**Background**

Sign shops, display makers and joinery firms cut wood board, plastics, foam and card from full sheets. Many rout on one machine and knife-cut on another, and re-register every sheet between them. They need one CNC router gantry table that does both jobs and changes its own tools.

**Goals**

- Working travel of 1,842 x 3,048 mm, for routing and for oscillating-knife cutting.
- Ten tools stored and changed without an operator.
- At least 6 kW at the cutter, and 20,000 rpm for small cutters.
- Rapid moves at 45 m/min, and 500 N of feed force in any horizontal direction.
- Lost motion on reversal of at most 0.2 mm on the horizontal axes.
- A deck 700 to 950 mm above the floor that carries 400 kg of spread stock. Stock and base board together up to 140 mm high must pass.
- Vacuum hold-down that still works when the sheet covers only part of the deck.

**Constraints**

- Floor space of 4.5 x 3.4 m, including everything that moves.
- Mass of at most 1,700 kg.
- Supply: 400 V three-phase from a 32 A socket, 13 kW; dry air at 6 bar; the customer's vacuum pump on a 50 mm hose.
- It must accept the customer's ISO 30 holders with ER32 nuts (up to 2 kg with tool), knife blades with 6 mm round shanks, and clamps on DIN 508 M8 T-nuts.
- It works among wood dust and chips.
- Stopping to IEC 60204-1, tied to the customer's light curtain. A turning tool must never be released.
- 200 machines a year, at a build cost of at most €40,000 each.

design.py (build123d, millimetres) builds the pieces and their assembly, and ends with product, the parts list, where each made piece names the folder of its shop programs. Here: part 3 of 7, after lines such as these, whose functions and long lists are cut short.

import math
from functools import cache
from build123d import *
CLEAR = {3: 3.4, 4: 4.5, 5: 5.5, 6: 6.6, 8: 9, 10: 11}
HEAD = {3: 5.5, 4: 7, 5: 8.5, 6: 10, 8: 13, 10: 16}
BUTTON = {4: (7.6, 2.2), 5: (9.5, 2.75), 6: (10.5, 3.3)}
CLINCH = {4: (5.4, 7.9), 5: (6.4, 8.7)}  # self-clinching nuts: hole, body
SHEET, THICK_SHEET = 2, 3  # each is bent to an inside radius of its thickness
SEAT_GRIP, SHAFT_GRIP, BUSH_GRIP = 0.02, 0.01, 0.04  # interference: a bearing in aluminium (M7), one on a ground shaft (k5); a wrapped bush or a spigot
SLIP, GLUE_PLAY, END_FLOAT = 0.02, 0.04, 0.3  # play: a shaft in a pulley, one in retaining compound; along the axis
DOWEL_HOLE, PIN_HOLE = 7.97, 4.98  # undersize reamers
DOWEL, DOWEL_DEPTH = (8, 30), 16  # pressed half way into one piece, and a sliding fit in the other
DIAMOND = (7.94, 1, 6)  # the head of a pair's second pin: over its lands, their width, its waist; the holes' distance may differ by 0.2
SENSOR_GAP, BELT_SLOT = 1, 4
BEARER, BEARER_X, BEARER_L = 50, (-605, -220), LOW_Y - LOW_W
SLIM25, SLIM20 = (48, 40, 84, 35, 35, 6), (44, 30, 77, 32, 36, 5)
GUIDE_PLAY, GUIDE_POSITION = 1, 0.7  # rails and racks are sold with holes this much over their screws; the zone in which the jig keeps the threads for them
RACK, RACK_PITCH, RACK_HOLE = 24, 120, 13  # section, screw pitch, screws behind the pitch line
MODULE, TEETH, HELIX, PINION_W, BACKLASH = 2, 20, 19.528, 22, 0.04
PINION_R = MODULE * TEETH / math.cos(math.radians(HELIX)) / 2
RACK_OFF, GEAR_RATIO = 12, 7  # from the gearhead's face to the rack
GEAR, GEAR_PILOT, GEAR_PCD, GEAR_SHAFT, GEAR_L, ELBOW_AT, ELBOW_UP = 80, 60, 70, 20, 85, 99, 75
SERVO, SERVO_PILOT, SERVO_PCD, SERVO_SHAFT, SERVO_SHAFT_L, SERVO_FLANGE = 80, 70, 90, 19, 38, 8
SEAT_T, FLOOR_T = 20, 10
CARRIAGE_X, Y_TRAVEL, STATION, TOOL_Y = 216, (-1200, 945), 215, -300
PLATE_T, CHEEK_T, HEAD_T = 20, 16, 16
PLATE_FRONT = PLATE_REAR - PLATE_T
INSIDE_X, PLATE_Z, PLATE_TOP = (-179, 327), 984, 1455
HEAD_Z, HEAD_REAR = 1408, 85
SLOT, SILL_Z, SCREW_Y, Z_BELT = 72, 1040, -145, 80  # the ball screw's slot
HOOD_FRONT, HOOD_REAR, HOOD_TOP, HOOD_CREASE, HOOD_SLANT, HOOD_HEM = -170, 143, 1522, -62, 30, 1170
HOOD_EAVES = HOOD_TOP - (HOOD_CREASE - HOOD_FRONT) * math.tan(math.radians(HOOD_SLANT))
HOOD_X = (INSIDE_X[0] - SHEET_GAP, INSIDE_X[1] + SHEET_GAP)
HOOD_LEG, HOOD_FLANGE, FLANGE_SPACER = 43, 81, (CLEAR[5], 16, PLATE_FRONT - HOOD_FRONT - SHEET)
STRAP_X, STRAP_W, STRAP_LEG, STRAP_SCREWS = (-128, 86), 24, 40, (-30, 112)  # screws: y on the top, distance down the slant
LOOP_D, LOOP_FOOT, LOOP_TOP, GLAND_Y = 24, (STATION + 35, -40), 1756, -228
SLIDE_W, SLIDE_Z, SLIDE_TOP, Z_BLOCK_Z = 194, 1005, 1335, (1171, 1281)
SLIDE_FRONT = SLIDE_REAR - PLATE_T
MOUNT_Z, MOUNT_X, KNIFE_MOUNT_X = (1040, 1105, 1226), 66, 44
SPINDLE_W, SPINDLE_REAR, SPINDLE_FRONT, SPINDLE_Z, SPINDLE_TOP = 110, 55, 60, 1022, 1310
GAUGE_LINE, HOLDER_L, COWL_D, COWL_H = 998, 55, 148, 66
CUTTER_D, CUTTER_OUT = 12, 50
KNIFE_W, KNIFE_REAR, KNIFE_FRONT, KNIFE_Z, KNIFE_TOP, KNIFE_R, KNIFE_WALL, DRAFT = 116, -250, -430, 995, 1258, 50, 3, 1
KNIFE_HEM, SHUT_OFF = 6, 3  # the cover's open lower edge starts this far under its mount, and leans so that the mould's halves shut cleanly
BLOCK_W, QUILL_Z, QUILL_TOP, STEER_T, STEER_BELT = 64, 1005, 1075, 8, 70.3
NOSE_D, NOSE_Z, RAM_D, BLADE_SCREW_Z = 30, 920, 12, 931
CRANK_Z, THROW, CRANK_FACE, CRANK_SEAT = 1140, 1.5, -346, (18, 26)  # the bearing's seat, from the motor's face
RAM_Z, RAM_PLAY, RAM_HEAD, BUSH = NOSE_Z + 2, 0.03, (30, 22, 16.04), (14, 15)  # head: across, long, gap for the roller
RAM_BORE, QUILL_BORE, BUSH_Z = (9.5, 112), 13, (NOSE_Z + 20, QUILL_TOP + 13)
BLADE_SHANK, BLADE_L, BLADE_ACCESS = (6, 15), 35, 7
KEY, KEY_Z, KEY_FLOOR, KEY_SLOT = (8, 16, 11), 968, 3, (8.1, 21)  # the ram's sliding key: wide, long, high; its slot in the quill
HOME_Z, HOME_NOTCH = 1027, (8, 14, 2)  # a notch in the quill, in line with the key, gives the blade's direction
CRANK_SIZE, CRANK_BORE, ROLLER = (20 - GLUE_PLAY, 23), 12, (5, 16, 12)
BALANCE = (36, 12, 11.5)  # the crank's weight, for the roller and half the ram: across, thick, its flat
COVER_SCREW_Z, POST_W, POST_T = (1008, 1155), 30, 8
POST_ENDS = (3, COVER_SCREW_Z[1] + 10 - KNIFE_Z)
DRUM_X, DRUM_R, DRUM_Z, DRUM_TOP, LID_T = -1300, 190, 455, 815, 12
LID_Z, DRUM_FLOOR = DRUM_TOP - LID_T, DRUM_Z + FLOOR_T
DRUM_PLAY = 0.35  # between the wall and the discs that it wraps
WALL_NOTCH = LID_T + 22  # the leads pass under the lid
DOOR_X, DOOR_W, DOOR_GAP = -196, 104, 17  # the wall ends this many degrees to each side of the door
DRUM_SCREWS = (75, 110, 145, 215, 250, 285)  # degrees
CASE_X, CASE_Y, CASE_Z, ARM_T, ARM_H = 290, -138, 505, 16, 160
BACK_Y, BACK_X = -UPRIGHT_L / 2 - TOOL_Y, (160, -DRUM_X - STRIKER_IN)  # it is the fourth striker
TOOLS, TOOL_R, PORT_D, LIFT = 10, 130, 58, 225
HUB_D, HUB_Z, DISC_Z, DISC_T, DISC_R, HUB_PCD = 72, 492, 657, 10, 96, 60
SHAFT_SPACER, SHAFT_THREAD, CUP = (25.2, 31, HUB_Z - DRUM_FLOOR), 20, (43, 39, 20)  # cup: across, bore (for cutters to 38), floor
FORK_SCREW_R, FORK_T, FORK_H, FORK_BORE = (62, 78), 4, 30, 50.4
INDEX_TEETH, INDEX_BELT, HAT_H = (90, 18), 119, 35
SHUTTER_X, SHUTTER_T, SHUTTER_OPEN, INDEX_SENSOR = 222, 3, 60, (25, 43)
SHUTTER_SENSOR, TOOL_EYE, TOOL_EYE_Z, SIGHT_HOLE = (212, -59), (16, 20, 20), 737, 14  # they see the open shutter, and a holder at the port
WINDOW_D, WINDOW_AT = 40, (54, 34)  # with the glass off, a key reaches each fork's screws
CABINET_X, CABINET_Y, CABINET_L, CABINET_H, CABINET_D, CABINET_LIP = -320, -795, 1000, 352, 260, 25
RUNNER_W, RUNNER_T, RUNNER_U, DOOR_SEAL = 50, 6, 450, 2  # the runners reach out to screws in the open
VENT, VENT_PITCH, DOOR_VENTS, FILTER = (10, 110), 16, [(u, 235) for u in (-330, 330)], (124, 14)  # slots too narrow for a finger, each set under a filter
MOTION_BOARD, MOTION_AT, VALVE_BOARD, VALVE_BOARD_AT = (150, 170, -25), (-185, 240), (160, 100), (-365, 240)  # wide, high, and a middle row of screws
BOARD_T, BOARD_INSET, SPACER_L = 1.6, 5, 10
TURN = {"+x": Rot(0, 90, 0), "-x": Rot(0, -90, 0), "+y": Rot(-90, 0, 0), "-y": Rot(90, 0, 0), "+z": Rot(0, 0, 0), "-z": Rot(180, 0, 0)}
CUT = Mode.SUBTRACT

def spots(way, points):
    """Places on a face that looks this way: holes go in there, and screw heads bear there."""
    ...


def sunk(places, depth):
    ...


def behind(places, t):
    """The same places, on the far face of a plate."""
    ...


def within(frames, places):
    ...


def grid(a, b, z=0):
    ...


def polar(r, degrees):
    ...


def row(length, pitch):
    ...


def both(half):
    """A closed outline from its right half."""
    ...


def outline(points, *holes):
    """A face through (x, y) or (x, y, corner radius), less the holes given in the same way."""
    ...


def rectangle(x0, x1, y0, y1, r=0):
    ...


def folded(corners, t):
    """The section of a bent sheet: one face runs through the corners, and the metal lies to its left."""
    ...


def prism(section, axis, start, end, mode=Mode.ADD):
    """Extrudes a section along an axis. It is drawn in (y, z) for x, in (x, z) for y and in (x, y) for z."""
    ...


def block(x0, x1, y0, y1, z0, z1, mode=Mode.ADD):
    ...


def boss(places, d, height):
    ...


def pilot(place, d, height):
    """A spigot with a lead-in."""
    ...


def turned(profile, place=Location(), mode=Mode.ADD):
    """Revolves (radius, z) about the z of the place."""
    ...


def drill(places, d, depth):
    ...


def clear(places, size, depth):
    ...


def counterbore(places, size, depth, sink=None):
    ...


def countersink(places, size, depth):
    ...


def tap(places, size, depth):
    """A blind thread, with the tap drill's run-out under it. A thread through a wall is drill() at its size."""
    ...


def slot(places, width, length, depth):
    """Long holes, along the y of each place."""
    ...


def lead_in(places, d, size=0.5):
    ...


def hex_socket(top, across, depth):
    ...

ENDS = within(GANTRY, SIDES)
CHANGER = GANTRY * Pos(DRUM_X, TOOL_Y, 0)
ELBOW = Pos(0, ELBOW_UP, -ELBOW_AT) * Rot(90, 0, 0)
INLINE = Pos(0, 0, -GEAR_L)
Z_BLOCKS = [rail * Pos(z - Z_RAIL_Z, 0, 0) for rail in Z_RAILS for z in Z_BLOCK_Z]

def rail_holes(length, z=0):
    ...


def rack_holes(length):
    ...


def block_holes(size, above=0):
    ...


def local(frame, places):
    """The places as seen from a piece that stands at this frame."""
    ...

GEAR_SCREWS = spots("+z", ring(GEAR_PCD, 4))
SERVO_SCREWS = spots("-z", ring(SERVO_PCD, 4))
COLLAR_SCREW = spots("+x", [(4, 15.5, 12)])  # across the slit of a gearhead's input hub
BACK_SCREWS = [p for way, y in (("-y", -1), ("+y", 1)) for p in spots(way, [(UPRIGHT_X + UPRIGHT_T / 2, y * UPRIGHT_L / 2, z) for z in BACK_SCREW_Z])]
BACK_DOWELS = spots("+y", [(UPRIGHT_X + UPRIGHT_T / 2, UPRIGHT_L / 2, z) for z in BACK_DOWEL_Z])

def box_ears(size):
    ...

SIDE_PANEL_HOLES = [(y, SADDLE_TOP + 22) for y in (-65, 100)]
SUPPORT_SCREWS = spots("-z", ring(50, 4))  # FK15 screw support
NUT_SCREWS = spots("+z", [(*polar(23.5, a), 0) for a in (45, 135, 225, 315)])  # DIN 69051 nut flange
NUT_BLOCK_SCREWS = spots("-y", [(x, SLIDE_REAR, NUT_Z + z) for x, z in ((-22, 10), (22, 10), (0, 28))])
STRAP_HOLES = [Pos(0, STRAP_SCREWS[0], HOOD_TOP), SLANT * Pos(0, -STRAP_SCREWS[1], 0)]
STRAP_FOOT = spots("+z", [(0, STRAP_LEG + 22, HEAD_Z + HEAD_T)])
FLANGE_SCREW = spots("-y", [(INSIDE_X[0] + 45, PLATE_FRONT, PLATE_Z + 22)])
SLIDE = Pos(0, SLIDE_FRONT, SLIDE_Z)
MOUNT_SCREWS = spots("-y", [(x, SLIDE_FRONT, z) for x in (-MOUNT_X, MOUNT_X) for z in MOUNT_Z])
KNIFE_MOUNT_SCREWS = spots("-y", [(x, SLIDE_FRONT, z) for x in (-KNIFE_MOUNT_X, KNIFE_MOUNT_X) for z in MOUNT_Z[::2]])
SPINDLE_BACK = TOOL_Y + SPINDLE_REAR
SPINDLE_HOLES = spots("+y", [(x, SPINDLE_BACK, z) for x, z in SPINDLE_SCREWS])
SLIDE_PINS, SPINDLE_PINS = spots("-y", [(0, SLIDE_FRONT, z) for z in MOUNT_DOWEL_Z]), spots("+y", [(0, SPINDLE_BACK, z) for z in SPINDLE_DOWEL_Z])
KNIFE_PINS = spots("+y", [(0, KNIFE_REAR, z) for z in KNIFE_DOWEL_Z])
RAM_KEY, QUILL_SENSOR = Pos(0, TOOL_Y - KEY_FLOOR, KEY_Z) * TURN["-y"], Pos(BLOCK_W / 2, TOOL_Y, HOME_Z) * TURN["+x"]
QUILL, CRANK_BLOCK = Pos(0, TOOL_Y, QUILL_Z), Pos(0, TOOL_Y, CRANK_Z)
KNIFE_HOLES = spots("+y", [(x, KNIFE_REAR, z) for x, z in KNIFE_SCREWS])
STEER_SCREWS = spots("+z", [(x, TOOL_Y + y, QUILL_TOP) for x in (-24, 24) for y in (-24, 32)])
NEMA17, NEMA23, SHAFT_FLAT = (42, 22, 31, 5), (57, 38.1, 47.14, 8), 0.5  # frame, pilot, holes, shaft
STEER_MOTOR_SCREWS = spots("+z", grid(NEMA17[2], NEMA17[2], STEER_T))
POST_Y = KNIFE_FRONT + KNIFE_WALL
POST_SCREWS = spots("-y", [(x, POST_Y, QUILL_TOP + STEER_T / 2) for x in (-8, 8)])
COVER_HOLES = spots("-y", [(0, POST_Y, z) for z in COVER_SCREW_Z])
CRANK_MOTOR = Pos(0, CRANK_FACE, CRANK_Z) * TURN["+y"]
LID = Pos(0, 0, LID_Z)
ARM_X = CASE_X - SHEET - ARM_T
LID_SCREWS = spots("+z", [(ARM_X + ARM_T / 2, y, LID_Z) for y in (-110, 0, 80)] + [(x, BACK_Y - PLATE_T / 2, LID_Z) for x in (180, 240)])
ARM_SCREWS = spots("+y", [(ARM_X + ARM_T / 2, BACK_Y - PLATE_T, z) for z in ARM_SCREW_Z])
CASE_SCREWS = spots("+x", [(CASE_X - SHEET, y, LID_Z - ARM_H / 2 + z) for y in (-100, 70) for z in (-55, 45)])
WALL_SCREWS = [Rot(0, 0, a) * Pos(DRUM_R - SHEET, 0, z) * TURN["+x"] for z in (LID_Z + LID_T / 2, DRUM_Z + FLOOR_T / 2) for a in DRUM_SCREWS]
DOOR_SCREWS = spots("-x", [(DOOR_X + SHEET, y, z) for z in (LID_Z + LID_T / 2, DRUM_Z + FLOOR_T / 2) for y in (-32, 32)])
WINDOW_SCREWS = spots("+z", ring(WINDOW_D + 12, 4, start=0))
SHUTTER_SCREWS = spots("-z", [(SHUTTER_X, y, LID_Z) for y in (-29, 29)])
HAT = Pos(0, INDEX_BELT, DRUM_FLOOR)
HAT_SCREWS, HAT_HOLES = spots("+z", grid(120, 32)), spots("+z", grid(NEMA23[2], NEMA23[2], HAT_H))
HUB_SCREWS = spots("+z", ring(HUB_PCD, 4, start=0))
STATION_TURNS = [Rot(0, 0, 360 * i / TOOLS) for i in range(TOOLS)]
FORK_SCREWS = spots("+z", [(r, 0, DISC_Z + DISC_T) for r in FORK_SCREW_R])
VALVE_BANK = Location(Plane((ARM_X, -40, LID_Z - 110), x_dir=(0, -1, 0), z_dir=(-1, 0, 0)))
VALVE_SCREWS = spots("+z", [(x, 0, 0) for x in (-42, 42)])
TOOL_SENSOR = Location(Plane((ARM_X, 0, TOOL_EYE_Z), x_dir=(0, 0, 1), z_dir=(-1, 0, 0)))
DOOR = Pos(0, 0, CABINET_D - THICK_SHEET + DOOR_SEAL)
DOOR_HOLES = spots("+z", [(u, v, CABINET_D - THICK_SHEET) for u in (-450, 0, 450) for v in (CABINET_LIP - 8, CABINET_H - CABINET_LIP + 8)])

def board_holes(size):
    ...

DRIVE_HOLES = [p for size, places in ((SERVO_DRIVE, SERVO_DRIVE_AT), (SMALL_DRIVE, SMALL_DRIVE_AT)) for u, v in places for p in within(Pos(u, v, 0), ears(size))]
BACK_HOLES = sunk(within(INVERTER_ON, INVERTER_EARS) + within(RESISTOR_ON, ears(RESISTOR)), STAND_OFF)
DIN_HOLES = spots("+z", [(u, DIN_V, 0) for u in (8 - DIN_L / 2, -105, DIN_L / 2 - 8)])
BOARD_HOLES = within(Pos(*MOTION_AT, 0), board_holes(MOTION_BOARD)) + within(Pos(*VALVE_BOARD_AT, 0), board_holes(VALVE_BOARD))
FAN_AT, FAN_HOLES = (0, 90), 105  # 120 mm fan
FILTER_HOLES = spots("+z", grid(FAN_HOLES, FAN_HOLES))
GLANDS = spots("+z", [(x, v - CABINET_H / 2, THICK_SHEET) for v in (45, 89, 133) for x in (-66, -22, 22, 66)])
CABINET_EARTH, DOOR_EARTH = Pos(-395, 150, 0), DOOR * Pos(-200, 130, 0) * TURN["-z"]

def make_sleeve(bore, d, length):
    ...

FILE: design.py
def panel_outline(front):
    eaves = HOOD_EAVES + (front - HOOD_FRONT) * math.tan(math.radians(HOOD_SLANT))
    leg = HOOD_FRONT + HOOD_LEG
    points = [(front, PLATE_Z, 0), (leg, PLATE_Z, 3), (leg, HOOD_HEM - 12, 0), (leg + 50, HOOD_HEM, 0), (HOOD_REAR, HOOD_HEM, 3), (HOOD_REAR, HOOD_TOP, 4), (HOOD_CREASE, HOOD_TOP, 4), (front, eaves, 0)]
    return [(y, z - HOOD_HEM, r) for y, z, r in points]


def make_right_panel():
    with BuildPart() as panel:
        prism(panel_outline(HOOD_FRONT), "x", 0, SHEET)
        clear(spots("-x", [(0, y, z - HOOD_HEM) for y, z in SIDE_PANEL_HOLES]), 5, SHEET)
    return panel.part


def make_left_panel():
    """Its front flange covers the carriage's spare width."""
    with BuildPart() as panel:
        prism(panel_outline(HOOD_FRONT + 2.5 * SHEET), "x", 0, SHEET)
        prism(folded([(0, HOOD_FRONT + 3 * SHEET), (0, HOOD_FRONT), (HOOD_FLANGE, HOOD_FRONT)], SHEET), "z", PLATE_Z - HOOD_HEM, HOOD_EAVES - HOOD_HEM - 2)
        clear(spots("-x", [(0, y, z - HOOD_HEM) for y, z in SIDE_PANEL_HOLES]), 5, SHEET)
        clear(local(Pos(HOOD_X[0] - SHEET, 0, HOOD_HEM), sunk(FLANGE_SCREW, HOOD_FRONT - PLATE_FRONT)), 5, SHEET)
    return panel.part


STRAP = Pos(0, 0, HEAD_Z + HEAD_T)


def make_hood_strap():
    top = HOOD_TOP - SHEET - HEAD_Z - HEAD_T
    crease = HOOD_CREASE + SHEET * math.tan(math.radians(HOOD_SLANT / 2))
    run, drop = polar(STRAP_SCREWS[1] + 8, HOOD_SLANT)
    with BuildPart() as strap:
        prism(folded([(STRAP_LEG + 34, THICK_SHEET), (STRAP_LEG, THICK_SHEET), (STRAP_LEG, top), (crease, top), (crease - run, top - drop)], THICK_SHEET), "x", -STRAP_W / 2, STRAP_W / 2)
        drill(local(STRAP, sunk(STRAP_HOLES, SHEET)), CLINCH[5][0], THICK_SHEET)
        clear(local(STRAP, sunk(STRAP_FOOT, -THICK_SHEET)), 5, THICK_SHEET)
    return strap.part


# ======================================================================== Z slides and heads

def make_slide():
    """It takes either head."""
    with BuildPart() as slide:
        prism(rectangle(-SLIDE_W / 2 - 1, SLIDE_W / 2 + 1, 0, SLIDE_TOP - SLIDE_Z, 4), "y", 0, PLATE_T)
        counterbore(local(SLIDE, within(Z_BLOCKS, block_holes(SLIM20, PLATE_T))), 5, PLATE_T)
        counterbore(local(SLIDE, sunk(NUT_BLOCK_SCREWS, -PLATE_T)), 6, PLATE_T, 10)
        drill(local(SLIDE, MOUNT_SCREWS + KNIFE_MOUNT_SCREWS), 8, PLATE_T)
        drill(local(SLIDE, SLIDE_PINS), DOWEL_HOLE, PLATE_T)
    return slide.part


SPINDLE_MOUNT = Pos(0, SPINDLE_BACK, SPINDLE_Z)
MOUNT_T, KNIFE_MOUNT_T = SLIDE_FRONT - SPINDLE_BACK, SLIDE_FRONT - KNIFE_REAR


def make_spindle_mount():
    with BuildPart() as mount:
        prism(rectangle(-MOUNT_X - 13, MOUNT_X + 13, 0, SPINDLE_TOP - SPINDLE_Z - 10, 4), "y", 0, MOUNT_T)
        counterbore(local(SPINDLE_MOUNT, sunk(MOUNT_SCREWS, -MOUNT_T)), 8, MOUNT_T)
        counterbore(local(SPINDLE_MOUNT, sunk(SPINDLE_HOLES, -MOUNT_T)), 8, MOUNT_T)
        drill(local(SPINDLE_MOUNT, sunk(SLIDE_PINS, -MOUNT_T)), DOWEL[0], MOUNT_T)
        drill(local(SPINDLE_MOUNT, behind(SPINDLE_PINS, 0)), DOWEL_HOLE, DOWEL_DEPTH)
    return mount.part


KNIFE_MOUNT = Pos(0, KNIFE_REAR, KNIFE_Z)
KNIFE_GLAND = Pos(0, GLAND_Y, KNIFE_TOP + 4)


def make_knife_mount():
    top = KNIFE_TOP + 4 - KNIFE_Z
    with BuildPart() as mount:
        prism(rectangle(-KNIFE_W / 2, KNIFE_W / 2, 0, top, 2), "y", 0, KNIFE_MOUNT_T)
        counterbore(local(KNIFE_MOUNT, sunk(KNIFE_MOUNT_SCREWS, -KNIFE_MOUNT_T)), 8, KNIFE_MOUNT_T, 16)
        counterbore(local(KNIFE_MOUNT, sunk(KNIFE_HOLES, -KNIFE_MOUNT_T)), 6, KNIFE_MOUNT_T, 12)
        drill(local(KNIFE_MOUNT, sunk(SLIDE_PINS + KNIFE_PINS, -KNIFE_MOUNT_T)), DOWEL[0], KNIFE_MOUNT_T)
        prism(rectangle(-16, 16, top - 70, top - 18, 10), "y", 0, KNIFE_MOUNT_T, CUT)  # the leads turn here into the head
        drill(local(KNIFE_MOUNT, [KNIFE_GLAND]), 20, 20)  # M20 x 1.5
    return mount.part


def make_quill_block():
    """Two 6004 bearings, one in each end."""
    high = QUILL_TOP - QUILL_Z
    with BuildPart() as housing:
        prism(rectangle(-BLOCK_W / 2, BLOCK_W / 2, -BLOCK_W / 2, KNIFE_REAR - TOOL_Y, 3), "z", 0, high)
        drill([Pos(0, 0, high)], 36, high)
        drill([Pos(0, 0, high), TURN["-z"]], 42 - SEAT_GRIP, 12)
        lead_in([Pos(0, 0, high), TURN["-z"]], 42 - SEAT_GRIP)
        tap(local(QUILL, [p for p in KNIFE_HOLES if p.position.Z < QUILL_TOP]), 6, 14)
        tap(local(QUILL, STEER_SCREWS), 4, 10)
        drill(local(QUILL, KNIFE_PINS[:2]), DOWEL_HOLE, DOWEL_DEPTH)
        drill(local(QUILL, [QUILL_SENSOR]), 8, BLOCK_W / 2)  # M8 x 1
    return housing.part


QUILL_L, QUILL_SEATS = BUSH_Z[1] + BUSH[1] - QUILL_Z, ((20 + SHAFT_GRIP, QUILL_TOP - QUILL_Z), 20 - SLIP)  # for the bearings, up to this height; for the pulley


def make_quill():
    """A bush is pressed to a shoulder from each end."""
    nose, bore, ((seat, step), neck) = NOSE_Z - QUILL_Z, BUSH[0] / 2, QUILL_SEATS
    low, high = BUSH_Z[0] + BUSH[1] - QUILL_Z, BUSH_Z[1] - QUILL_Z
    with BuildPart() as quill:
        turned([(bore, nose + 0.5), (bore + 0.5, nose), (NOSE_D / 2 - 2, nose), (NOSE_D / 2, nose + 2), (NOSE_D / 2, -2), (13, -2), (13, 0),
                (seat / 2, 0), (seat / 2, step), (neck / 2, step), (neck / 2, QUILL_L - 0.5), (neck / 2 - 0.5, QUILL_L), (bore + 0.5, QUILL_L), (bore, QUILL_L - 0.5),
                (bore, high), (QUILL_BORE / 2, high), (QUILL_BORE / 2, low), (bore, low)])
        slot(spots("-y", [(0, -NOSE_D / 2, KEY_Z - QUILL_Z)]), *KEY_SLOT, NOSE_D / 2)
        slot(spots("-y", [(0, -seat / 2, HOME_Z - QUILL_Z)]), *HOME_NOTCH)
        drill(spots("-y", [(0, -NOSE_D / 2, BLADE_SCREW_Z - QUILL_Z)]), BLADE_ACCESS, NOSE_D / 2)
    return quill.part


def make_ram():
    """The blade's socket is at its foot; the crank's roller runs between the flanges of its head, whichever way it is steered."""
    foot, r, (rim, end, gap) = RAM_Z - CRANK_Z, (RAM_D - RAM_PLAY) / 2, (size / 2 for size in RAM_HEAD)
    with BuildPart() as ram:
        turned([(0, foot), (r - 0.5, foot), (r, foot + 0.5), (r, -end), (rim, -end), (rim, -gap), (RAM_D / 2, -gap), (RAM_D / 2, gap), (rim, gap), (rim, end), (0, end)])
        drill(spots("-z", [(0, 0, foot)]), *BLADE_SHANK)  # round-shank blades, 6 mm
        drill(spots("-y", [(0, -RAM_D / 2, BLADE_SCREW_Z - CRANK_Z)]), 4, RAM_D / 2)
        drill([Pos(0, 0, end)], *RAM_BORE)
        slot(local(CRANK_BLOCK, sunk([RAM_KEY], -KEY[2])), KEY[0] + SLIP, KEY[1] + SLIP, KEY[2])
        drill(local(CRANK_BLOCK, [RAM_KEY]), 3, RAM_D)
    return ram.part


def make_ram_key():
    """It is let into the ram, and slides greased in the quill's slot."""
    wide, long, high = KEY
    with BuildPart() as key:
        with BuildSketch():
            SlotOverall(long, wide, rotation=90)
        extrude(amount=high)
        counterbore([Pos(0, 0, high)], 3, high)
    return key.part


def make_crank_block():
    """A 6804 bearing behind the crank's pin takes the ram's shaking off the motor."""
    face = spots("-y", [(0, CRANK_FACE - TOOL_Y, 0)])
    with BuildPart() as housing:
        prism(rectangle(-BLOCK_W / 2, BLOCK_W / 2, CRANK_FACE - TOOL_Y, KNIFE_REAR - TOOL_Y, 3), "z", -30, 30)
        drill([Pos(0, 0, 30)], 36, 60)
        drill(face, NEMA23[1] + 0.1, CRANK_SEAT[0])
        drill(face, 32 - SEAT_GRIP, CRANK_SEAT[1])
        drill(face, 28, TOOL_Y - CRANK_FACE)
        lead_in(face, NEMA23[1] + 0.1)
        lead_in(sunk(face, CRANK_SEAT[0]), 32 - SEAT_GRIP)
        drill(local(CRANK_BLOCK, KNIFE_PINS[2:]), DOWEL_HOLE, DOWEL_DEPTH)
        tap(local(CRANK_BLOCK, within(CRANK_MOTOR, spots("-z", grid(NEMA23[2], NEMA23[2])))), 4, 10)
        tap(local(CRANK_BLOCK, [p for p in KNIFE_HOLES if p.position.Z > QUILL_TOP]), 6, 14)
    return housing.part


def make_crank():
    r, length, (d, t, flat), shoulder = CRANK_SIZE[0] / 2, CRANK_SIZE[1], BALANCE, CRANK_SEAT[1] - 11
    with BuildPart() as crank:
        turned([(0, length), (r - 0.5, length), (r, length - 0.5), (r, shoulder), (11, shoulder), (11, t), (d / 2, t), (d / 2, 0.5), (d / 2 - 0.5, 0), (0, 0)])
        block(flat, d, -d, d, 0, t, CUT)
        drill([TURN["-z"]], NEMA23[3], CRANK_BORE)
        drill([Pos(THROW, 0, length)], PIN_HOLE, 8.5)
        drill(spots("-x", [(-d / 2, 0, CRANK_BORE / 2)]), 4, d / 2)
    return crank.part


STEER_PLATE = Pos(0, TOOL_Y, QUILL_TOP)

def make_steering_plate():
    with BuildPart() as plate:
        prism(rectangle(-BLOCK_W / 2, BLOCK_W / 2, POST_Y + POST_T - TOOL_Y, KNIFE_REAR - TOOL_Y - 8, 3), "z", 0, STEER_T)
        drill([Pos(0, 0, STEER_T)], 38, STEER_T)
        slot([Pos(0, -STEER_BELT, STEER_T)], NEMA17[1] + 0.2, NEMA17[1] + 0.2 + BELT_SLOT, STEER_T)  # the motor slides to tighten the belt
        counterbore(local(STEER_PLATE, sunk(STEER_SCREWS, -STEER_T)), 4, STEER_T, 4.5)
        slot(within(Pos(0, -STEER_BELT, 0), STEER_MOTOR_SCREWS), CLEAR[3], CLEAR[3] + BELT_SLOT, STEER_T)
        tap(local(STEER_PLATE, sunk(POST_SCREWS, POST_T)), 4, 10)
    return plate.part


POST = Pos(0, POST_Y, KNIFE_Z)


def make_cover_post():
    with BuildPart() as post:
        prism(rectangle(-POST_W / 2, POST_W / 2, 0, POST_T), "z", *POST_ENDS)
        countersink(local(POST, POST_SCREWS), 4, POST_T)
        drill(local(POST, COVER_HOLES), 4, POST_T)
    return post.part


KNIFE_COVER = Location(Plane((0, KNIFE_REAR, KNIFE_Z), x_dir=(-1, 0, 0), z_dir=(0, 1, 0)))


def knife_form(inset):
    """The cover's outside, or the room in it: y is up, and it reaches forward to -z from its rim."""
    half, deep = KNIFE_W / 2 - inset, KNIFE_REAR - KNIFE_FRONT - inset
    with BuildPart() as form:
        extrude(outline(rectangle(-half, half, -2 * KNIFE_HEM, KNIFE_TOP - KNIFE_Z - inset)), -deep, taper=DRAFT)
        fillet(form.edges().group_by(Axis.Z)[0].sort_by(Axis.Y)[-1], KNIFE_R - inset)
        fillet([e for e in form.edges() if abs(e.center().X) > half - 5 and e.center().Y > 5 and e.center().Z < -1], KNIFE_WALL + 1 - inset)
        split(bisect_by=Plane((0, -KNIFE_HEM, 0), z_dir=(0, *polar(1, SHUT_OFF))), keep=Keep.TOP)
    return form.part


def make_knife_cover():
    outside, room = knife_form(0), knife_form(KNIFE_WALL)
    with BuildPart() as cover:
        add(outside)
        add(room, mode=CUT)
        clear(local(KNIFE_COVER, sunk(COVER_HOLES, -KNIFE_WALL)), 4, KNIFE_WALL)
    return cover.part


# ======================================================================== tool changer

def drum_plan(extra=None):
    """The disc inside the wall, with the ear that the door is screwed to."""
    with BuildSketch() as plan:
        Circle(DRUM_R - SHEET - DRUM_PLAY)
        add(outline(rectangle(DOOR_X + SHEET, 0, SHEET - DOOR_W / 2 + 0.5, DOOR_W / 2 - SHEET - 0.5, 3)))
        if extra:
            add(outline(extra))
    return plan.sketch


def make_changer_lid():
    with BuildPart() as lid:
        prism(drum_plan(rectangle(0, CASE_X - SHEET, CASE_Y + SHEET, BACK_Y - 1, 3)), "z", 0, LID_T)
        drill([Pos(TOOL_R, 0, LID_T)], PORT_D, LID_T)
        counterbore([Pos(0, 0, LID_T)], 8, LID_T, 8)
        counterbore(local(LID, sunk(LID_SCREWS, -LID_T)), 6, LID_T, 6.5)
        drill([Pos(SHUTTER_X, 0, LID_T)], 14, LID_T)
        drill([Pos(*SHUTTER_SENSOR, LID_T)], 8, LID_T)  # M8 x 1
        drill([Pos(*WINDOW_AT, LID_T)], WINDOW_D, LID_T)
        drill(within(Pos(*WINDOW_AT, LID_T), WINDOW_SCREWS), 4, LID_T)
        tap(local(LID, SHUTTER_SCREWS), 4, 7)
        tap(local(LID, WALL_SCREWS[:len(DRUM_SCREWS)] + DOOR_SCREWS[:2]), 4, 10)
    return lid.part


DRUM = Pos(0, 0, DRUM_Z)


def make_changer_floor():
    with BuildPart() as floor:
        prism(drum_plan(), "z", 0, FLOOR_T)
        clear([Pos(0, 0, FLOOR_T)], 8, FLOOR_T)
        drill([Pos(TOOL_R, 0, FLOOR_T)], 22, FLOOR_T)  # M22 x 1.5, ISO 6432 cylinder nose
        drill([Pos(*INDEX_SENSOR, FLOOR_T)], 8, FLOOR_T)  # M8 x 1
        drill(local(DRUM, within(HAT, HAT_SCREWS)), 5, FLOOR_T)
        tap(local(DRUM, WALL_SCREWS[len(DRUM_SCREWS):] + DOOR_SCREWS[2:]), 4, 10)
    return floor.part


def wall_notch():
    """Degrees to each side over which the lid runs out above the wall."""
    return math.degrees(math.asin((-CASE_Y + 1) / (DRUM_R - SHEET)))


def make_drum_wall():
    high, half = DRUM_TOP - DRUM_Z, 180 - DOOR_GAP
    with BuildPart() as wall:
        revolve(Rot(0, 0, -half) * (Plane.XZ * outline(rectangle(DRUM_R - SHEET, DRUM_R, 0, high))), Axis.Z, 2 * half)
        revolve(Rot(0, 0, -wall_notch()) * (Plane.XZ * outline(rectangle(DRUM_R - 2 * SHEET, DRUM_R + SHEET, high - WALL_NOTCH, high))), Axis.Z, 2 * wall_notch(), mode=CUT)
        drill(local(DRUM, sunk(WALL_SCREWS, -SHEET)), 4.5, SHEET + 0.5)
        drill(spots("+x", [(DRUM_R, 0, TOOL_EYE_Z - DRUM_Z)]), SIGHT_HOLE, SHEET + 0.5)
    return wall.part


def make_drum_door():
    with BuildPart() as door:
        prism(folded([(13, DOOR_W / 2), (0, DOOR_W / 2), (0, -DOOR_W / 2), (13, -DOOR_W / 2)], SHEET), "z", 0, DRUM_TOP - DRUM_Z)
        clear(local(DRUM * Pos(DOOR_X, 0, 0), sunk(DOOR_SCREWS, -SHEET)), 4, SHEET)
        drill(spots("-x", [(0, 12, 48)]), 16, SHEET)  # finger hole
    return door.part


CASE = Pos(CASE_X, CASE_Y, CASE_Z)


def make_valve_case():
    meets = math.sqrt(DRUM_R ** 2 - (CASE_Y + SHEET) ** 2) + 1
    with BuildPart() as case:
        prism(folded([(meets - CASE_X, 0), (0, 0), (0, BACK_Y - PLATE_T - 1 - CASE_Y)], SHEET), "z", 0, DRUM_TOP - CASE_Z)
        clear(local(CASE, sunk(CASE_SCREWS, -SHEET)), 5, SHEET)
    return case.part


BACK = Pos(BACK_X[0], BACK_Y - PLATE_T, LID_Z - ARM_H)


def make_changer_back():
    with BuildPart() as back:
        prism(rectangle(0, BACK_X[1] - BACK_X[0], 0, ARM_H, 2), "y", 0, PLATE_T)
        counterbore(local(CHANGER * BACK, sunk(within(ENDS[1], BACK_SCREWS[2:]), -PLATE_T)), 8, PLATE_T)
        drill(local(CHANGER * BACK, sunk(within(ENDS[1], BACK_DOWELS), -PLATE_T)), 8, PLATE_T)
        counterbore(local(BACK, sunk(ARM_SCREWS, -PLATE_T)), 8, PLATE_T)
        tap(local(BACK, LID_SCREWS[3:]), 6, 14)
    return back.part


ARM = Pos(ARM_X, 0, LID_Z - ARM_H)


def make_changer_arm():
    with BuildPart() as arm:
        prism(rectangle(CASE_Y + 2 * SHEET + 1, BACK_Y - PLATE_T, 0, ARM_H, 2), "x", 0, ARM_T)
        drill(local(ARM, CASE_SCREWS), 5, ARM_T)
        drill(local(ARM, within(VALVE_BANK, VALVE_SCREWS) + within(TOOL_SENSOR, box_ears(TOOL_EYE))), 4, ARM_T)
        tap(local(ARM, LID_SCREWS[:3]), 6, 14)
        tap(local(ARM, ARM_SCREWS), 8, 18)
    return arm.part


def make_carousel_shaft():
    top, shoulder, r = LID_Z - DRUM_FLOOR, DISC_Z - DRUM_FLOOR + END_FLOAT, (25 - GLUE_PLAY) / 2
    with BuildPart() as shaft:
        turned([(0, 0), (r - 1, 0), (r, 1), (r, shoulder), (15.5, shoulder), (15.5, top - 0.5), (15, top), (0, top)])
        tap([Pos(0, 0, top), TURN["-z"]], 8, SHAFT_THREAD)
    return shaft.part


def make_shaft_spacer():
    return make_sleeve(*SHAFT_SPACER)


def make_hub():
    """Two 6005 bearings, one in each end."""
    high, r, seat = DISC_Z - HUB_Z, HUB_D / 2, (47 - SEAT_GRIP) / 2
    with BuildPart() as hub:
        turned([(24, 0), (r - 0.5, 0), (r, 0.5), (r, high - 0.5), (r - 0.5, high), (24, high), (seat, high - 0.5), (seat, high - 12), (20.5, high - 12), (20.5, 12), (seat, 12), (seat, 0.5)])
        tap(sunk(HUB_SCREWS, -high) + within(TURN["-z"], HUB_SCREWS), 5, 12)
    return hub.part


def make_disc():
    with BuildPart() as disc:
        boss([Location()], 2 * DISC_R, DISC_T)
        drill([Pos(0, 0, DISC_T)], 43, DISC_T)
        clear(sunk(HUB_SCREWS, -DISC_T), 5, DISC_T)
        drill(local(Pos(0, 0, DISC_Z), within(STATION_TURNS, FORK_SCREWS)), 5, DISC_T)
    return disc.part


def make_fork():
    """A pot that is closed all round: the collet nut stands on its ledge and cannot tip, and the lift comes up through the ledge. x points out from the carousel's axis."""
    root = FORK_SCREW_R[0] - 9 - TOOL_R
    with BuildPart() as fork:
        extrude(outline(rectangle(root, -20, -13, 13, 4)), FORK_T, taper=1)
        turned([(0, 0), (28.8, 0), (28.5, FORK_H), (0, FORK_H)])
        turned([(0, 0), (22.5, 0), (22.6, FORK_T), (FORK_BORE / 2, FORK_T), (25.4, FORK_H - 5), (26.8, FORK_H), (0, FORK_H)], mode=CUT)
        clear(spots("+z", [(r - TOOL_R, 0, FORK_T) for r in FORK_SCREW_R]), 5, FORK_T)
    return fork.part


def make_motor_hat():
    with BuildPart() as hat:
        prism(folded([(70, THICK_SHEET), (46, THICK_SHEET), (46, HAT_H), (-46, HAT_H), (-46, THICK_SHEET), (-70, THICK_SHEET)], THICK_SHEET), "y", -31, 31)
        drill([Pos(0, 0, HAT_H)], NEMA23[1] + 0.4, THICK_SHEET)
        drill(HAT_HOLES, CLINCH[4][0], THICK_SHEET)
        slot(sunk(HAT_SCREWS, -THICK_SHEET), CLEAR[5], CLEAR[5] + BELT_SLOT, THICK_SHEET)  # it slides to tighten the belt
    return hat.part


CUP_Z, CUP_L = DRUM_FLOOR + 28, 105


def make_lift_cup():
    """It lifts a holder by the collet nut, whose nose its cone centres; the cutter hangs in its bore."""
    r, bore, floor = CUP[0] / 2, CUP[1] / 2, CUP[2]
    with BuildPart() as cup:
        turned([(0, 0), (r - 1, 0), (r, 1), (r, CUP_L), (bore + 1.5, CUP_L), (bore, CUP_L - 1.5), (bore, floor), (0, floor)])
        drill([TURN["-z"]], 10, floor)  # M10 x 1.25, the piston rod
    return cup.part


def make_shutter():
    with BuildPart() as shutter:
        with BuildSketch():
            Circle(14)
            with Locations((TOOL_R - SHUTTER_X, 0)):
                Circle(PORT_D / 2 + 5)
            make_hull()
        extrude(amount=SHUTTER_T)
        prism(rectangle(-3.1, 3.1, -5.1, 5.1), "z", 0, SHUTTER_T, CUT)
    return shutter.part


# ======================================================================== cabinet, in the frame of its back wall

def make_cabinet():
    t, front = THICK_SHEET, CABINET_D - THICK_SHEET
    corners = [(CABINET_LIP, front), (0, front), (0, -t), (CABINET_H, -t), (CABINET_H, front), (CABINET_H - CABINET_LIP, front)]
    with BuildPart() as body:
        prism(folded(corners, t), "x", -CABINET_L / 2, CABINET_L / 2)
        drill(DRIVE_HOLES + DIN_HOLES + DOOR_HOLES, CLINCH[4][0], t)
        drill(BOARD_HOLES, 3, t)
        drill(BACK_HOLES, CLINCH[5][0], t)
        clear([CABINET_EARTH], 6, t)
    return body.part


def make_cabinet_runner():
    with BuildPart() as runner:
        prism(rectangle(BEARER_X[0] - BEARER / 2, BEARER_X[1] + BEARER / 2, -RUNNER_W / 2, RUNNER_W / 2, 4), "z", 0, RUNNER_T)
        clear([Pos(x, 0, RUNNER_T) for x in BEARER_X], 6, RUNNER_T)
    return runner.part


def vent(at, t):
    """A round grille, and the holes for its filter."""
    for x in row(VENT[1], VENT_PITCH):
        slot([Pos(at[0] + x, at[1], t)], VENT[0], 2 * math.sqrt((VENT[1] / 2) ** 2 - x ** 2), t)
    clear(within(Pos(*at, t), FILTER_HOLES), 4, t)


def make_cabinet_end():
    w, h = CABINET_D / 2, CABINET_H / 2
    with BuildPart() as end:
        prism(rectangle(-w, w, -h, h, 2 * THICK_SHEET), "z", 0, THICK_SHEET)
        vent(FAN_AT, THICK_SHEET)
        drill(GLANDS, 25.5, THICK_SHEET)
    return end.part


DOOR_EDGE = rectangle(-CABINET_L / 2 - THICK_SHEET, CABINET_L / 2 + THICK_SHEET, 2 * THICK_SHEET, CABINET_H - 2 * THICK_SHEET, 4)


def make_cabinet_door():
    with BuildPart() as door:
        prism(DOOR_EDGE, "z", 0, SHEET)
        clear(sunk(DOOR_HOLES, CABINET_D - THICK_SHEET - SHEET), 4, SHEET)
        clear(local(DOOR, [DOOR_EARTH]), 6, SHEET)
        for at in DOOR_VENTS:
            vent(at, SHEET)
    return door.part


def make_door_seal():
    inside = CABINET_L / 2 + THICK_SHEET - CABINET_LIP
    with BuildPart() as seal:
        prism(outline(DOOR_EDGE, rectangle(-inside, inside, CABINET_LIP, CABINET_H - CABINET_LIP)), "z", -DOOR_SEAL, 0)
        clear(sunk(DOOR_HOLES, CABINET_D - THICK_SHEET), 4, DOOR_SEAL)
    return seal.part


def make_board(size):
    with BuildPart() as board:
        prism(rectangle(-size[0] / 2, size[0] / 2, -size[1] / 2, size[1] / 2), "z", 0, BOARD_T)
        drill(sunk(board_holes(size), -BOARD_T), 3.2, BOARD_T)
    return board.part


def make_motion_board():
    return make_board(MOTION_BOARD)


def make_valve_board():
    return make_board(VALVE_BOARD)


# ======================================================================== bought parts, to their catalogue sizes

ORIGIN = [Location()]


@cache
def make_screw(standard, d, length):
    tip = [(0, -length), (d / 2 - 0.12 * d, -length), (d / 2, 0.12 * d - length)]
    if standard == "ISO4762":
        r, top = HEAD[d] / 2, d
        head = [(d / 2, 0), (r, 0), (r, 0.9 * d), (0.9 * r, d)]
    elif standard == "ISO7380":
        r, top = BUTTON[d][0] / 2, BUTTON[d][1]
        head = [(d / 2, 0), (r, 0), (r, 0.15 * top), (0.85 * r, 0.5 * top), (0.42 * r, top)]
    elif standard == "ISO10642":
        top, head = 0, [(d / 2, -0.62 * d), (1.12 * d, 0)]
    else:
        top, head = 0, [(d / 2, 0)]
    with BuildPart() as screw:
        turned([*tip, *head, (0, top)])
        hex_socket(top, d * (0.78 if standard == "ISO4762" else 0.5), 0.4 * d)
    return screw.part


def make_ring(bore, outside, width):
    with BuildPart() as part:
        boss(ORIGIN, outside, width)
        if bore:
            drill([Pos(0, 0, width)], bore, width)
    return part.part


def make_bearing(bore, outside, width):
    """The inner and the outer ring."""
    between = bore + 0.32 * (outside - bore)
    return make_ring(bore, between, width), make_ring(between + 0.1, outside, width)


def make_dowel(d, length):
    with BuildPart() as pin:
        turned([(0, 0), (0.4 * d, 0), (d / 2, 0.1 * d), (d / 2, length - 0.1 * d), (0.4 * d, length), (0, length)])
    return pin.part


def make_diamond_pin(d, length):
    """Its round half is pressed in; its head bears only on two lands, at +y and -y."""
    r, land, waist = (size / 2 for size in DIAMOND)
    with BuildPart() as pin:
        turned([(0, 0), (0.4 * d, 0), (d / 2, 0.1 * d), (d / 2, length / 2), (r, length / 2), (r, length - 0.1 * d), (0.4 * d, length), (0, length)])
        for side in (-1, 1):
            prism([(side * x, y) for x, y in ((land, r), (waist, 0), (land, -r), (land, -d), (d, -d), (d, d), (land, d))], "z", length / 2, length, CUT)
    return pin.part


def rail_section(size, play=0):
    w, h = size[0] / 2 + play, size[1]
    return both([(w, 0), (w, 0.28 * h + play), (w - 3, 0.42 * h + play), (w - 3, 0.54 * h - play), (w, 0.68 * h - play), (w, h - 1.5 + play), (w - 1.5, h + play)])


def make_rail(size, length):
    with BuildPart() as rail:
        prism(rail_section(size), "x", -length / 2, length / 2)
        counterbore(rail_holes(length, size[1]), size[2], size[1], size[2] + 3)
        drill(rail_holes(length, size[1]), size[2] + GUIDE_PLAY, size[1])
    return rail.part


def make_block(size, rail):
    w, h, length, under = size[0] / 2, size[1], size[2] / 2, 5
    waist = min(w, 24)
    with BuildPart() as truck:
        prism(both([(waist, under), (waist, h - 14), (w, h - 14), (w, h)] if w > waist else [(w, under), (w, h)]), "x", 11 - length, length - 11)
        prism(both([(waist - 1, under), (waist - 1, h - 2)]), "x", -length, length)  # ball returns and wipers
        prism(rail_section(rail, 0.04), "x", -length, length, CUT)
        drill(block_holes(size), size[5], 14 if w > waist else 9)
    return truck.part


def make_rack(length):
    """Along x, with the pitch line on y = 0 and a gap at x = 0, half way across."""
    pitch, flank, skew = 2 * math.pi * PINION_R / TEETH, math.tan(math.radians(20)) / math.cos(math.radians(HELIX)), math.tan(math.radians(HELIX))
    root, tip, count = pitch / 4 - 1.25 * MODULE * flank, pitch / 4 + MODULE * flank, round(length / pitch / 2)
    teeth = [(i * pitch + x - skew * RACK / 2, y) for i in range(-count, count) for x, y in ((root, 1.25 * MODULE), (tip, -MODULE), (pitch - tip, -MODULE), (pitch - root, 1.25 * MODULE))]
    with BuildPart() as rack:
        extrude(outline([*teeth, (teeth[-1][0], RACK - MODULE), (teeth[0][0], RACK - MODULE)]), math.hypot(RACK, skew * RACK), dir=(skew, 0, 1))
        counterbore(rack_holes(length), 6, RACK)
        drill(rack_holes(length), 6 + GUIDE_PLAY, RACK)
    return rack.part


def keyway(bore, z0, z1, mode, play=0):
    """DIN 6885 parallel key (h9), on +x; with play, its keyway in a hub (D10), or with play below nothing a tight one (P9)."""
    width = 4 if bore <= 12 else 6
    block(bore / 2 - 0.6 * width, bore / 2 + 0.4 * width + (0.08 if play else 0), -width / 2 - play, width / 2 + play, z0, z1, mode)


def make_key(bore, z0, z1):
    with BuildPart() as key:
        keyway(bore, z0, z1, Mode.ADD)
    return key.part


def make_pinion():
    """Half way across, a tooth points along +y."""
    pressure = math.atan(math.tan(math.radians(20)) / math.cos(math.radians(HELIX)))
    base, start = PINION_R * math.cos(pressure), RACK_OFF + (RACK - PINION_W) / 2
    twist = -math.degrees(PINION_W * math.tan(math.radians(HELIX)) / PINION_R)

    def half_tooth(r):
        roll = math.acos(min(1, base / r))
        return math.degrees(math.pi / 2 / TEETH - BACKLASH / 2 / PINION_R + math.tan(pressure) - pressure - math.tan(roll) + roll)

    radii = (PINION_R - 1.25 * MODULE, base, PINION_R, PINION_R + MODULE)
    teeth = [polar(r, 90 - twist / 2 + 360 * i / TEETH + side * half_tooth(r)) for i in range(TEETH) for side in (-1, 1) for r in radii[::-side]]
    with BuildPart() as pinion:
        add(Solid.extrude_linear_with_rotation((Plane.XY.offset(start) * outline(teeth)).face(), (0, 0, start), (0, 0, PINION_W), twist))
        drill([Pos(0, 0, start + PINION_W)], GEAR_SHAFT, PINION_W)
        keyway(GEAR_SHAFT, start, start + PINION_W, CUT, -0.006)  # P9 at its widest, 5.988: play here would be lost motion
    return pinion.part


PINION_END = RACK_OFF + (RACK + PINION_W) / 2


def make_gearhead(angled):
    """Case and output shaft, whose face is z = 0; and the input hub, in the motor's frame."""
    motor, back = (ELBOW, ELBOW_AT + 10) if angled else (INLINE, GEAR_L - SERVO_SHAFT_L - 4)
    hub_l = ELBOW_UP - GEAR_SHAFT / 2 - 1 if angled else SERVO_SHAFT_L + 3
    with BuildPart() as case:
        pilot(Location(), GEAR_PILOT - 0.02, 3)
        boss([TURN["-z"]], GEAR, ELBOW_AT - GEAR / 2 if angled else GEAR_L - 25)
        if angled:
            prism([(-GEAR / 2, GEAR / 2 - ELBOW_AT), (GEAR / 2, GEAR / 2 - ELBOW_AT), (GEAR / 2, -GEAR / 2 - ELBOW_AT), (-10, -GEAR / 2 - ELBOW_AT), (-GEAR / 2, -10 - ELBOW_AT)], "x", -GEAR / 2, GEAR / 2)
        extrude(motor * outline(rectangle(-SERVO / 2, SERVO / 2, -SERVO / 2, SERVO / 2, 4)), ELBOW_UP - GEAR / 2 if angled else 25)
        drill([Pos(0, 0, 3)], GEAR_SHAFT + 0.1, back + 3.1)
        drill([Pos(0, 0, -10)], 32.1, 10.2 if angled else back - 9)
        drill([motor * TURN["-z"]], SERVO_PILOT + 0.02, 3.5)
        drill([motor * TURN["-z"]], 32.1, hub_l + 0.1)
        drill([motor * TURN["-z"]], 44.5, 20.5)
        drill(within(motor, sunk(COLLAR_SCREW, -SERVO / 2)), 10, SERVO / 2)  # for the key
        drill(GEAR_SCREWS, 6, 10)
        drill(within(motor, SERVO_SCREWS), 6, 15)
    with BuildPart() as output:
        r, shoulder = GEAR_SHAFT / 2, PINION_END - PINION_W
        carrier = [(0, -back), (r, -back), (r, -20.1), (16, -20.1)] if angled else [(0, 12 - back), (5.2, 12 - back), (5.2, -back), (16, -back)]
        turned([*carrier, (16, -10.1), (r, -10.1), (r, 3.5), (13, 3.5), (13, shoulder), (r, shoulder), (r, PINION_END - 1), (r - 0.5, PINION_END - 0.5), (0, PINION_END - 0.5)])
        keyway(GEAR_SHAFT, shoulder + 2, PINION_END - 3, Mode.ADD)
        drill([Pos(0, 0, PINION_END - 0.5)], 6, 16)
    with BuildPart() as hub:
        sun = [(0, hub_l)] if angled else [(5, hub_l), (5, hub_l + 12), (0, hub_l + 12)]
        turned([(SERVO_SHAFT / 2, 4), (22, 4), (22, 20), (16, 20), (16, hub_l), *sun, (0, SERVO_SHAFT_L + 1), (SERVO_SHAFT / 2, SERVO_SHAFT_L + 1)])
        block(-0.75, 0.75, 0, 22, 4, SERVO_SHAFT_L, CUT)
        drill(COLLAR_SCREW, 5, 20)
        counterbore(sunk(COLLAR_SCREW, -20), 5, 24, 20)
    return case.part, output.part, hub.part


def servo_socket(length):
    return (0, -SERVO / 2 - 22, 28 - length)


def make_servo(length, keyed=False):
    """Case and rotor. The flange's face is z = 0, and one hybrid socket takes power, brake and encoder."""
    half, waist, r = SERVO / 2, SERVO / 2 - 24, SERVO_SHAFT / 2
    with BuildPart() as case:
        prism(rectangle(-half, half, -half, half, 3), "z", -SERVO_FLANGE, 0)
        pilot(Location(), SERVO_PILOT - 0.02, 3)
        prism(both([(waist, -half), (half, -waist), (half, waist), (waist, half)]), "z", 22 - length, -SERVO_FLANGE)
        boss([Pos(0, 0, -length)], SERVO - 10, 22)  # encoder cap
        boss([Pos(*servo_socket(length)) * TURN["+y"]], 24, 30)
        drill([Pos(0, 0, 3)], SERVO_SHAFT + 0.1, length - 20)
        drill([Pos(0, 0, -20)], 44.2, 70)
        clear(sunk(SERVO_SCREWS, -SERVO_FLANGE), 6, SERVO_FLANGE)
    with BuildPart() as rotor:
        turned([(0, 24 - length), (r, 24 - length), (r, -89.9), (22, -89.9), (22, -20.1), (r, -20.1), (r, SERVO_SHAFT_L - 0.5), (r - 0.5, SERVO_SHAFT_L), (0, SERVO_SHAFT_L)])
        if keyed:
            keyway(SERVO_SHAFT, SERVO_SHAFT_L - 22, SERVO_SHAFT_L - 2, Mode.ADD)
    return case.part, rotor.part


def make_small_motor(size, length, shaft, through):
    """Case and rotor of a NEMA frame motor; its holes go through the flange, or are tapped."""
    half, r = size[0] / 2, size[3] / 2
    waist = half - (16 if through else 5)
    with BuildPart() as case:
        prism(rectangle(-half, half, -half, half, 3), "z", -5, 0)
        prism(both([(waist, -half), (half, -waist), (half, waist), (waist, half)]), "z", -length, -5)
        boss(ORIGIN, size[1], 1.6)
        drill([Pos(0, 0, 1.6)], size[3] + 0.1, length - 8)
        drill([Pos(0, 0, -10)], size[1] - 4, 24)
        drill(spots("+z", grid(size[2], size[2])), 5 if through else 3, 5)
    with BuildPart() as rotor:
        turned([(0, 10 - length), (r, 10 - length), (r, -33.9), (size[1] / 2 - 2.1, -33.9), (size[1] / 2 - 2.1, -10.1), (r, -10.1), (r, shaft), (0, shaft)])
        block(-r, SHAFT_FLAT - r, -r, r, 4, shaft, CUT)
    return case.part, rotor.part


def pulley_r(teeth, pitch):
    return teeth * pitch / math.pi / 2 - 0.114 * pitch


def make_pulley(teeth, pitch, bore, width, screw=None, keyed=False, flanged=True):
    """An HTD pulley with a set screw half way up on -x. Of each pair, one has no flanges, so that the belt slides onto it."""
    r = pulley_r(teeth, pitch)
    with BuildPart() as pulley:
        with BuildSketch():
            Circle(r)
            with PolarLocations(r - 0.1 * pitch, teeth):
                Circle(0.3 * pitch, mode=CUT)
        extrude(amount=width)
        if flanged:
            boss([Pos(0, 0, z) for z in (0, width - 1.5)], 2 * r + 5, 1.5)
        drill([Pos(0, 0, width)], bore, width)
        if keyed:
            keyway(bore, 0, width, CUT, 0.02)
        if screw:
            drill(spots("-x", [(-r - 3, 0, width / 2)]), screw, r + 3)
        else:
            clear(sunk(HUB_SCREWS, -width), 5, width)
            drill([Pos(*INDEX_SENSOR, width)], 12, width)  # marks station one
    return pulley.part


def make_belt(r1, r2, centres, width):
    """Round a wheel at the origin and one on +y."""
    lean = math.degrees(math.asin((r1 - r2) / centres))
    with BuildPart() as belt:
        with BuildSketch():
            for grow, mode in ((1.6, Mode.ADD), (0, CUT)):
                (ax, ay), (bx, by) = polar(r1 + grow, lean), polar(r2 + grow, lean)
                with BuildLine():
                    Line((ax, ay), (bx, by + centres))
                    ThreePointArc((bx, by + centres), (0, centres + r2 + grow), (-bx, by + centres))
                    Line((-bx, by + centres), (-ax, ay))
                    ThreePointArc((-ax, ay), (0, -r1 - grow), (ax, ay))
                make_face(mode=mode)
        extrude(amount=width)
    return belt.part


SUPPORT_T = 15
SCREW_TOP = Pos(0, SCREW_Y, HEAD_Z - SUPPORT_T)
FOOT_BEARING_Z, PULLEY_Z, PULLEY_W = SILL_Z + PLATE_T - 10, HEAD_Z + HEAD_T + 2, 22
SCREW_KEY = (12, PULLEY_Z + 3 - SCREW_TOP.position.Z, PULLEY_Z + 19 - SCREW_TOP.position.Z)  # shaft, from, to


def make_ball_screw():
    """z = 0 is the shoulder under the fixed support."""
    foot, top, r = FOOT_BEARING_Z - HEAD_Z + SUPPORT_T, PULLEY_Z + PULLEY_W - HEAD_Z + SUPPORT_T, (15 - GLUE_PLAY) / 2
    with BuildPart() as screw:
        turned([(0, foot), (7, foot), (r, foot + 0.5), (r, foot + 9), (10, foot + 9), (10, 0), (7.5, 0), (7.5, top - PULLEY_W), (6, top - PULLEY_W), (6, top - 0.5), (5.5, top), (0, top)])
        keyway(*SCREW_KEY, CUT)
    return screw.part


def make_ball_nut():
    with BuildPart() as nut:
        boss(ORIGIN, 58, 10)
        block(-30, 30, -22, 22, 0, 10, Mode.INTERSECT)
        pilot(TURN["-z"], 35.98, 41)
        drill([Pos(0, 0, 10)], 20.1, 51)
        clear(sunk(NUT_SCREWS, -10), 6, 10)
    return nut.part


def make_screw_support():
    """FK15: the housing, and the inner rings of its bearing pair with their lock nut."""
    top = SUPPORT_T + HEAD_T
    with BuildPart() as housing:
        prism(rectangle(-26, 26, -26, 26, 8), "z", 0, SUPPORT_T)
        pilot(Pos(0, 0, SUPPORT_T), 39.98, HEAD_T - 1)
        drill([Pos(0, 0, top)], 22.1, top)
        drill([Pos(0, 0, 22)], 28.1, 18)
        counterbore(SUPPORT_SCREWS, 5, SUPPORT_T)
    with BuildPart() as rings:
        turned([(7.5, 0), (11, 0), (11, 4.1), (14, 4.1), (14, 21.9), (11, 21.9), (11, top), (7.5, top)])
    return housing.part, rings.part


SENSOR_L, SHORT_SENSOR_L = 85, 40


def make_sensor(length=SENSOR_L):
    """Its sensing face is z = 0."""
    with BuildPart() as sensor:
        turned([(0, 0), (3.6, 0), (4, 0.4), (4, length - 8), (3, length - 6), (3, length), (0, length)])
    return sensor.part


def make_holder():
    """ISO 30 (7:24, 31.75 at the gauge line z = 0) with its pull stud and ER32 collet."""
    with BuildPart() as holder:
        turned([(6, 5 - HOLDER_L), (20, 5 - HOLDER_L), (20, -17), (25, -17), (25, -13), (22, -11), (22, -8), (25, -6), (25, -1.5), (15.875, -1.5), (15.875, 0),
                (8.875, 48), (4.5, 48), (4.5, 66), (6.5, 68), (6.5, 72), (0, 72), (0, -15), (6, -15)])
    return holder.part


def make_collet_nut():
    with BuildPart() as nut:
        turned([(12, -HOLDER_L - 2.5), (19, -HOLDER_L - 2.5), (21.5, -HOLDER_L), (24.5, -HOLDER_L), (25, 0.5 - HOLDER_L), (25, 23 - HOLDER_L), (20, 23 - HOLDER_L), (20, 5 - HOLDER_L), (12, 5 - HOLDER_L)])
        with PolarLocations(26, 6), Locations((0, 0, 18 - HOLDER_L)):
            Box(5, 6, 10, mode=CUT)
    return nut.part


def make_cutter():
    with BuildPart() as cutter:
        boss([Pos(0, 0, -HOLDER_L - CUTTER_OUT)], CUTTER_D, HOLDER_L + CUTTER_OUT - 15)
        for side in (-1, 1):
            block(side * 1.5, side * 7, 0, side * 7, -HOLDER_L - CUTTER_OUT, -HOLDER_L - 15, CUT)  # flutes
    return cutter.part


SPINDLE_PLUG = (SPINDLE_W / 2 + 14, -15, 274)  # the face, y and z of the plug on its right side
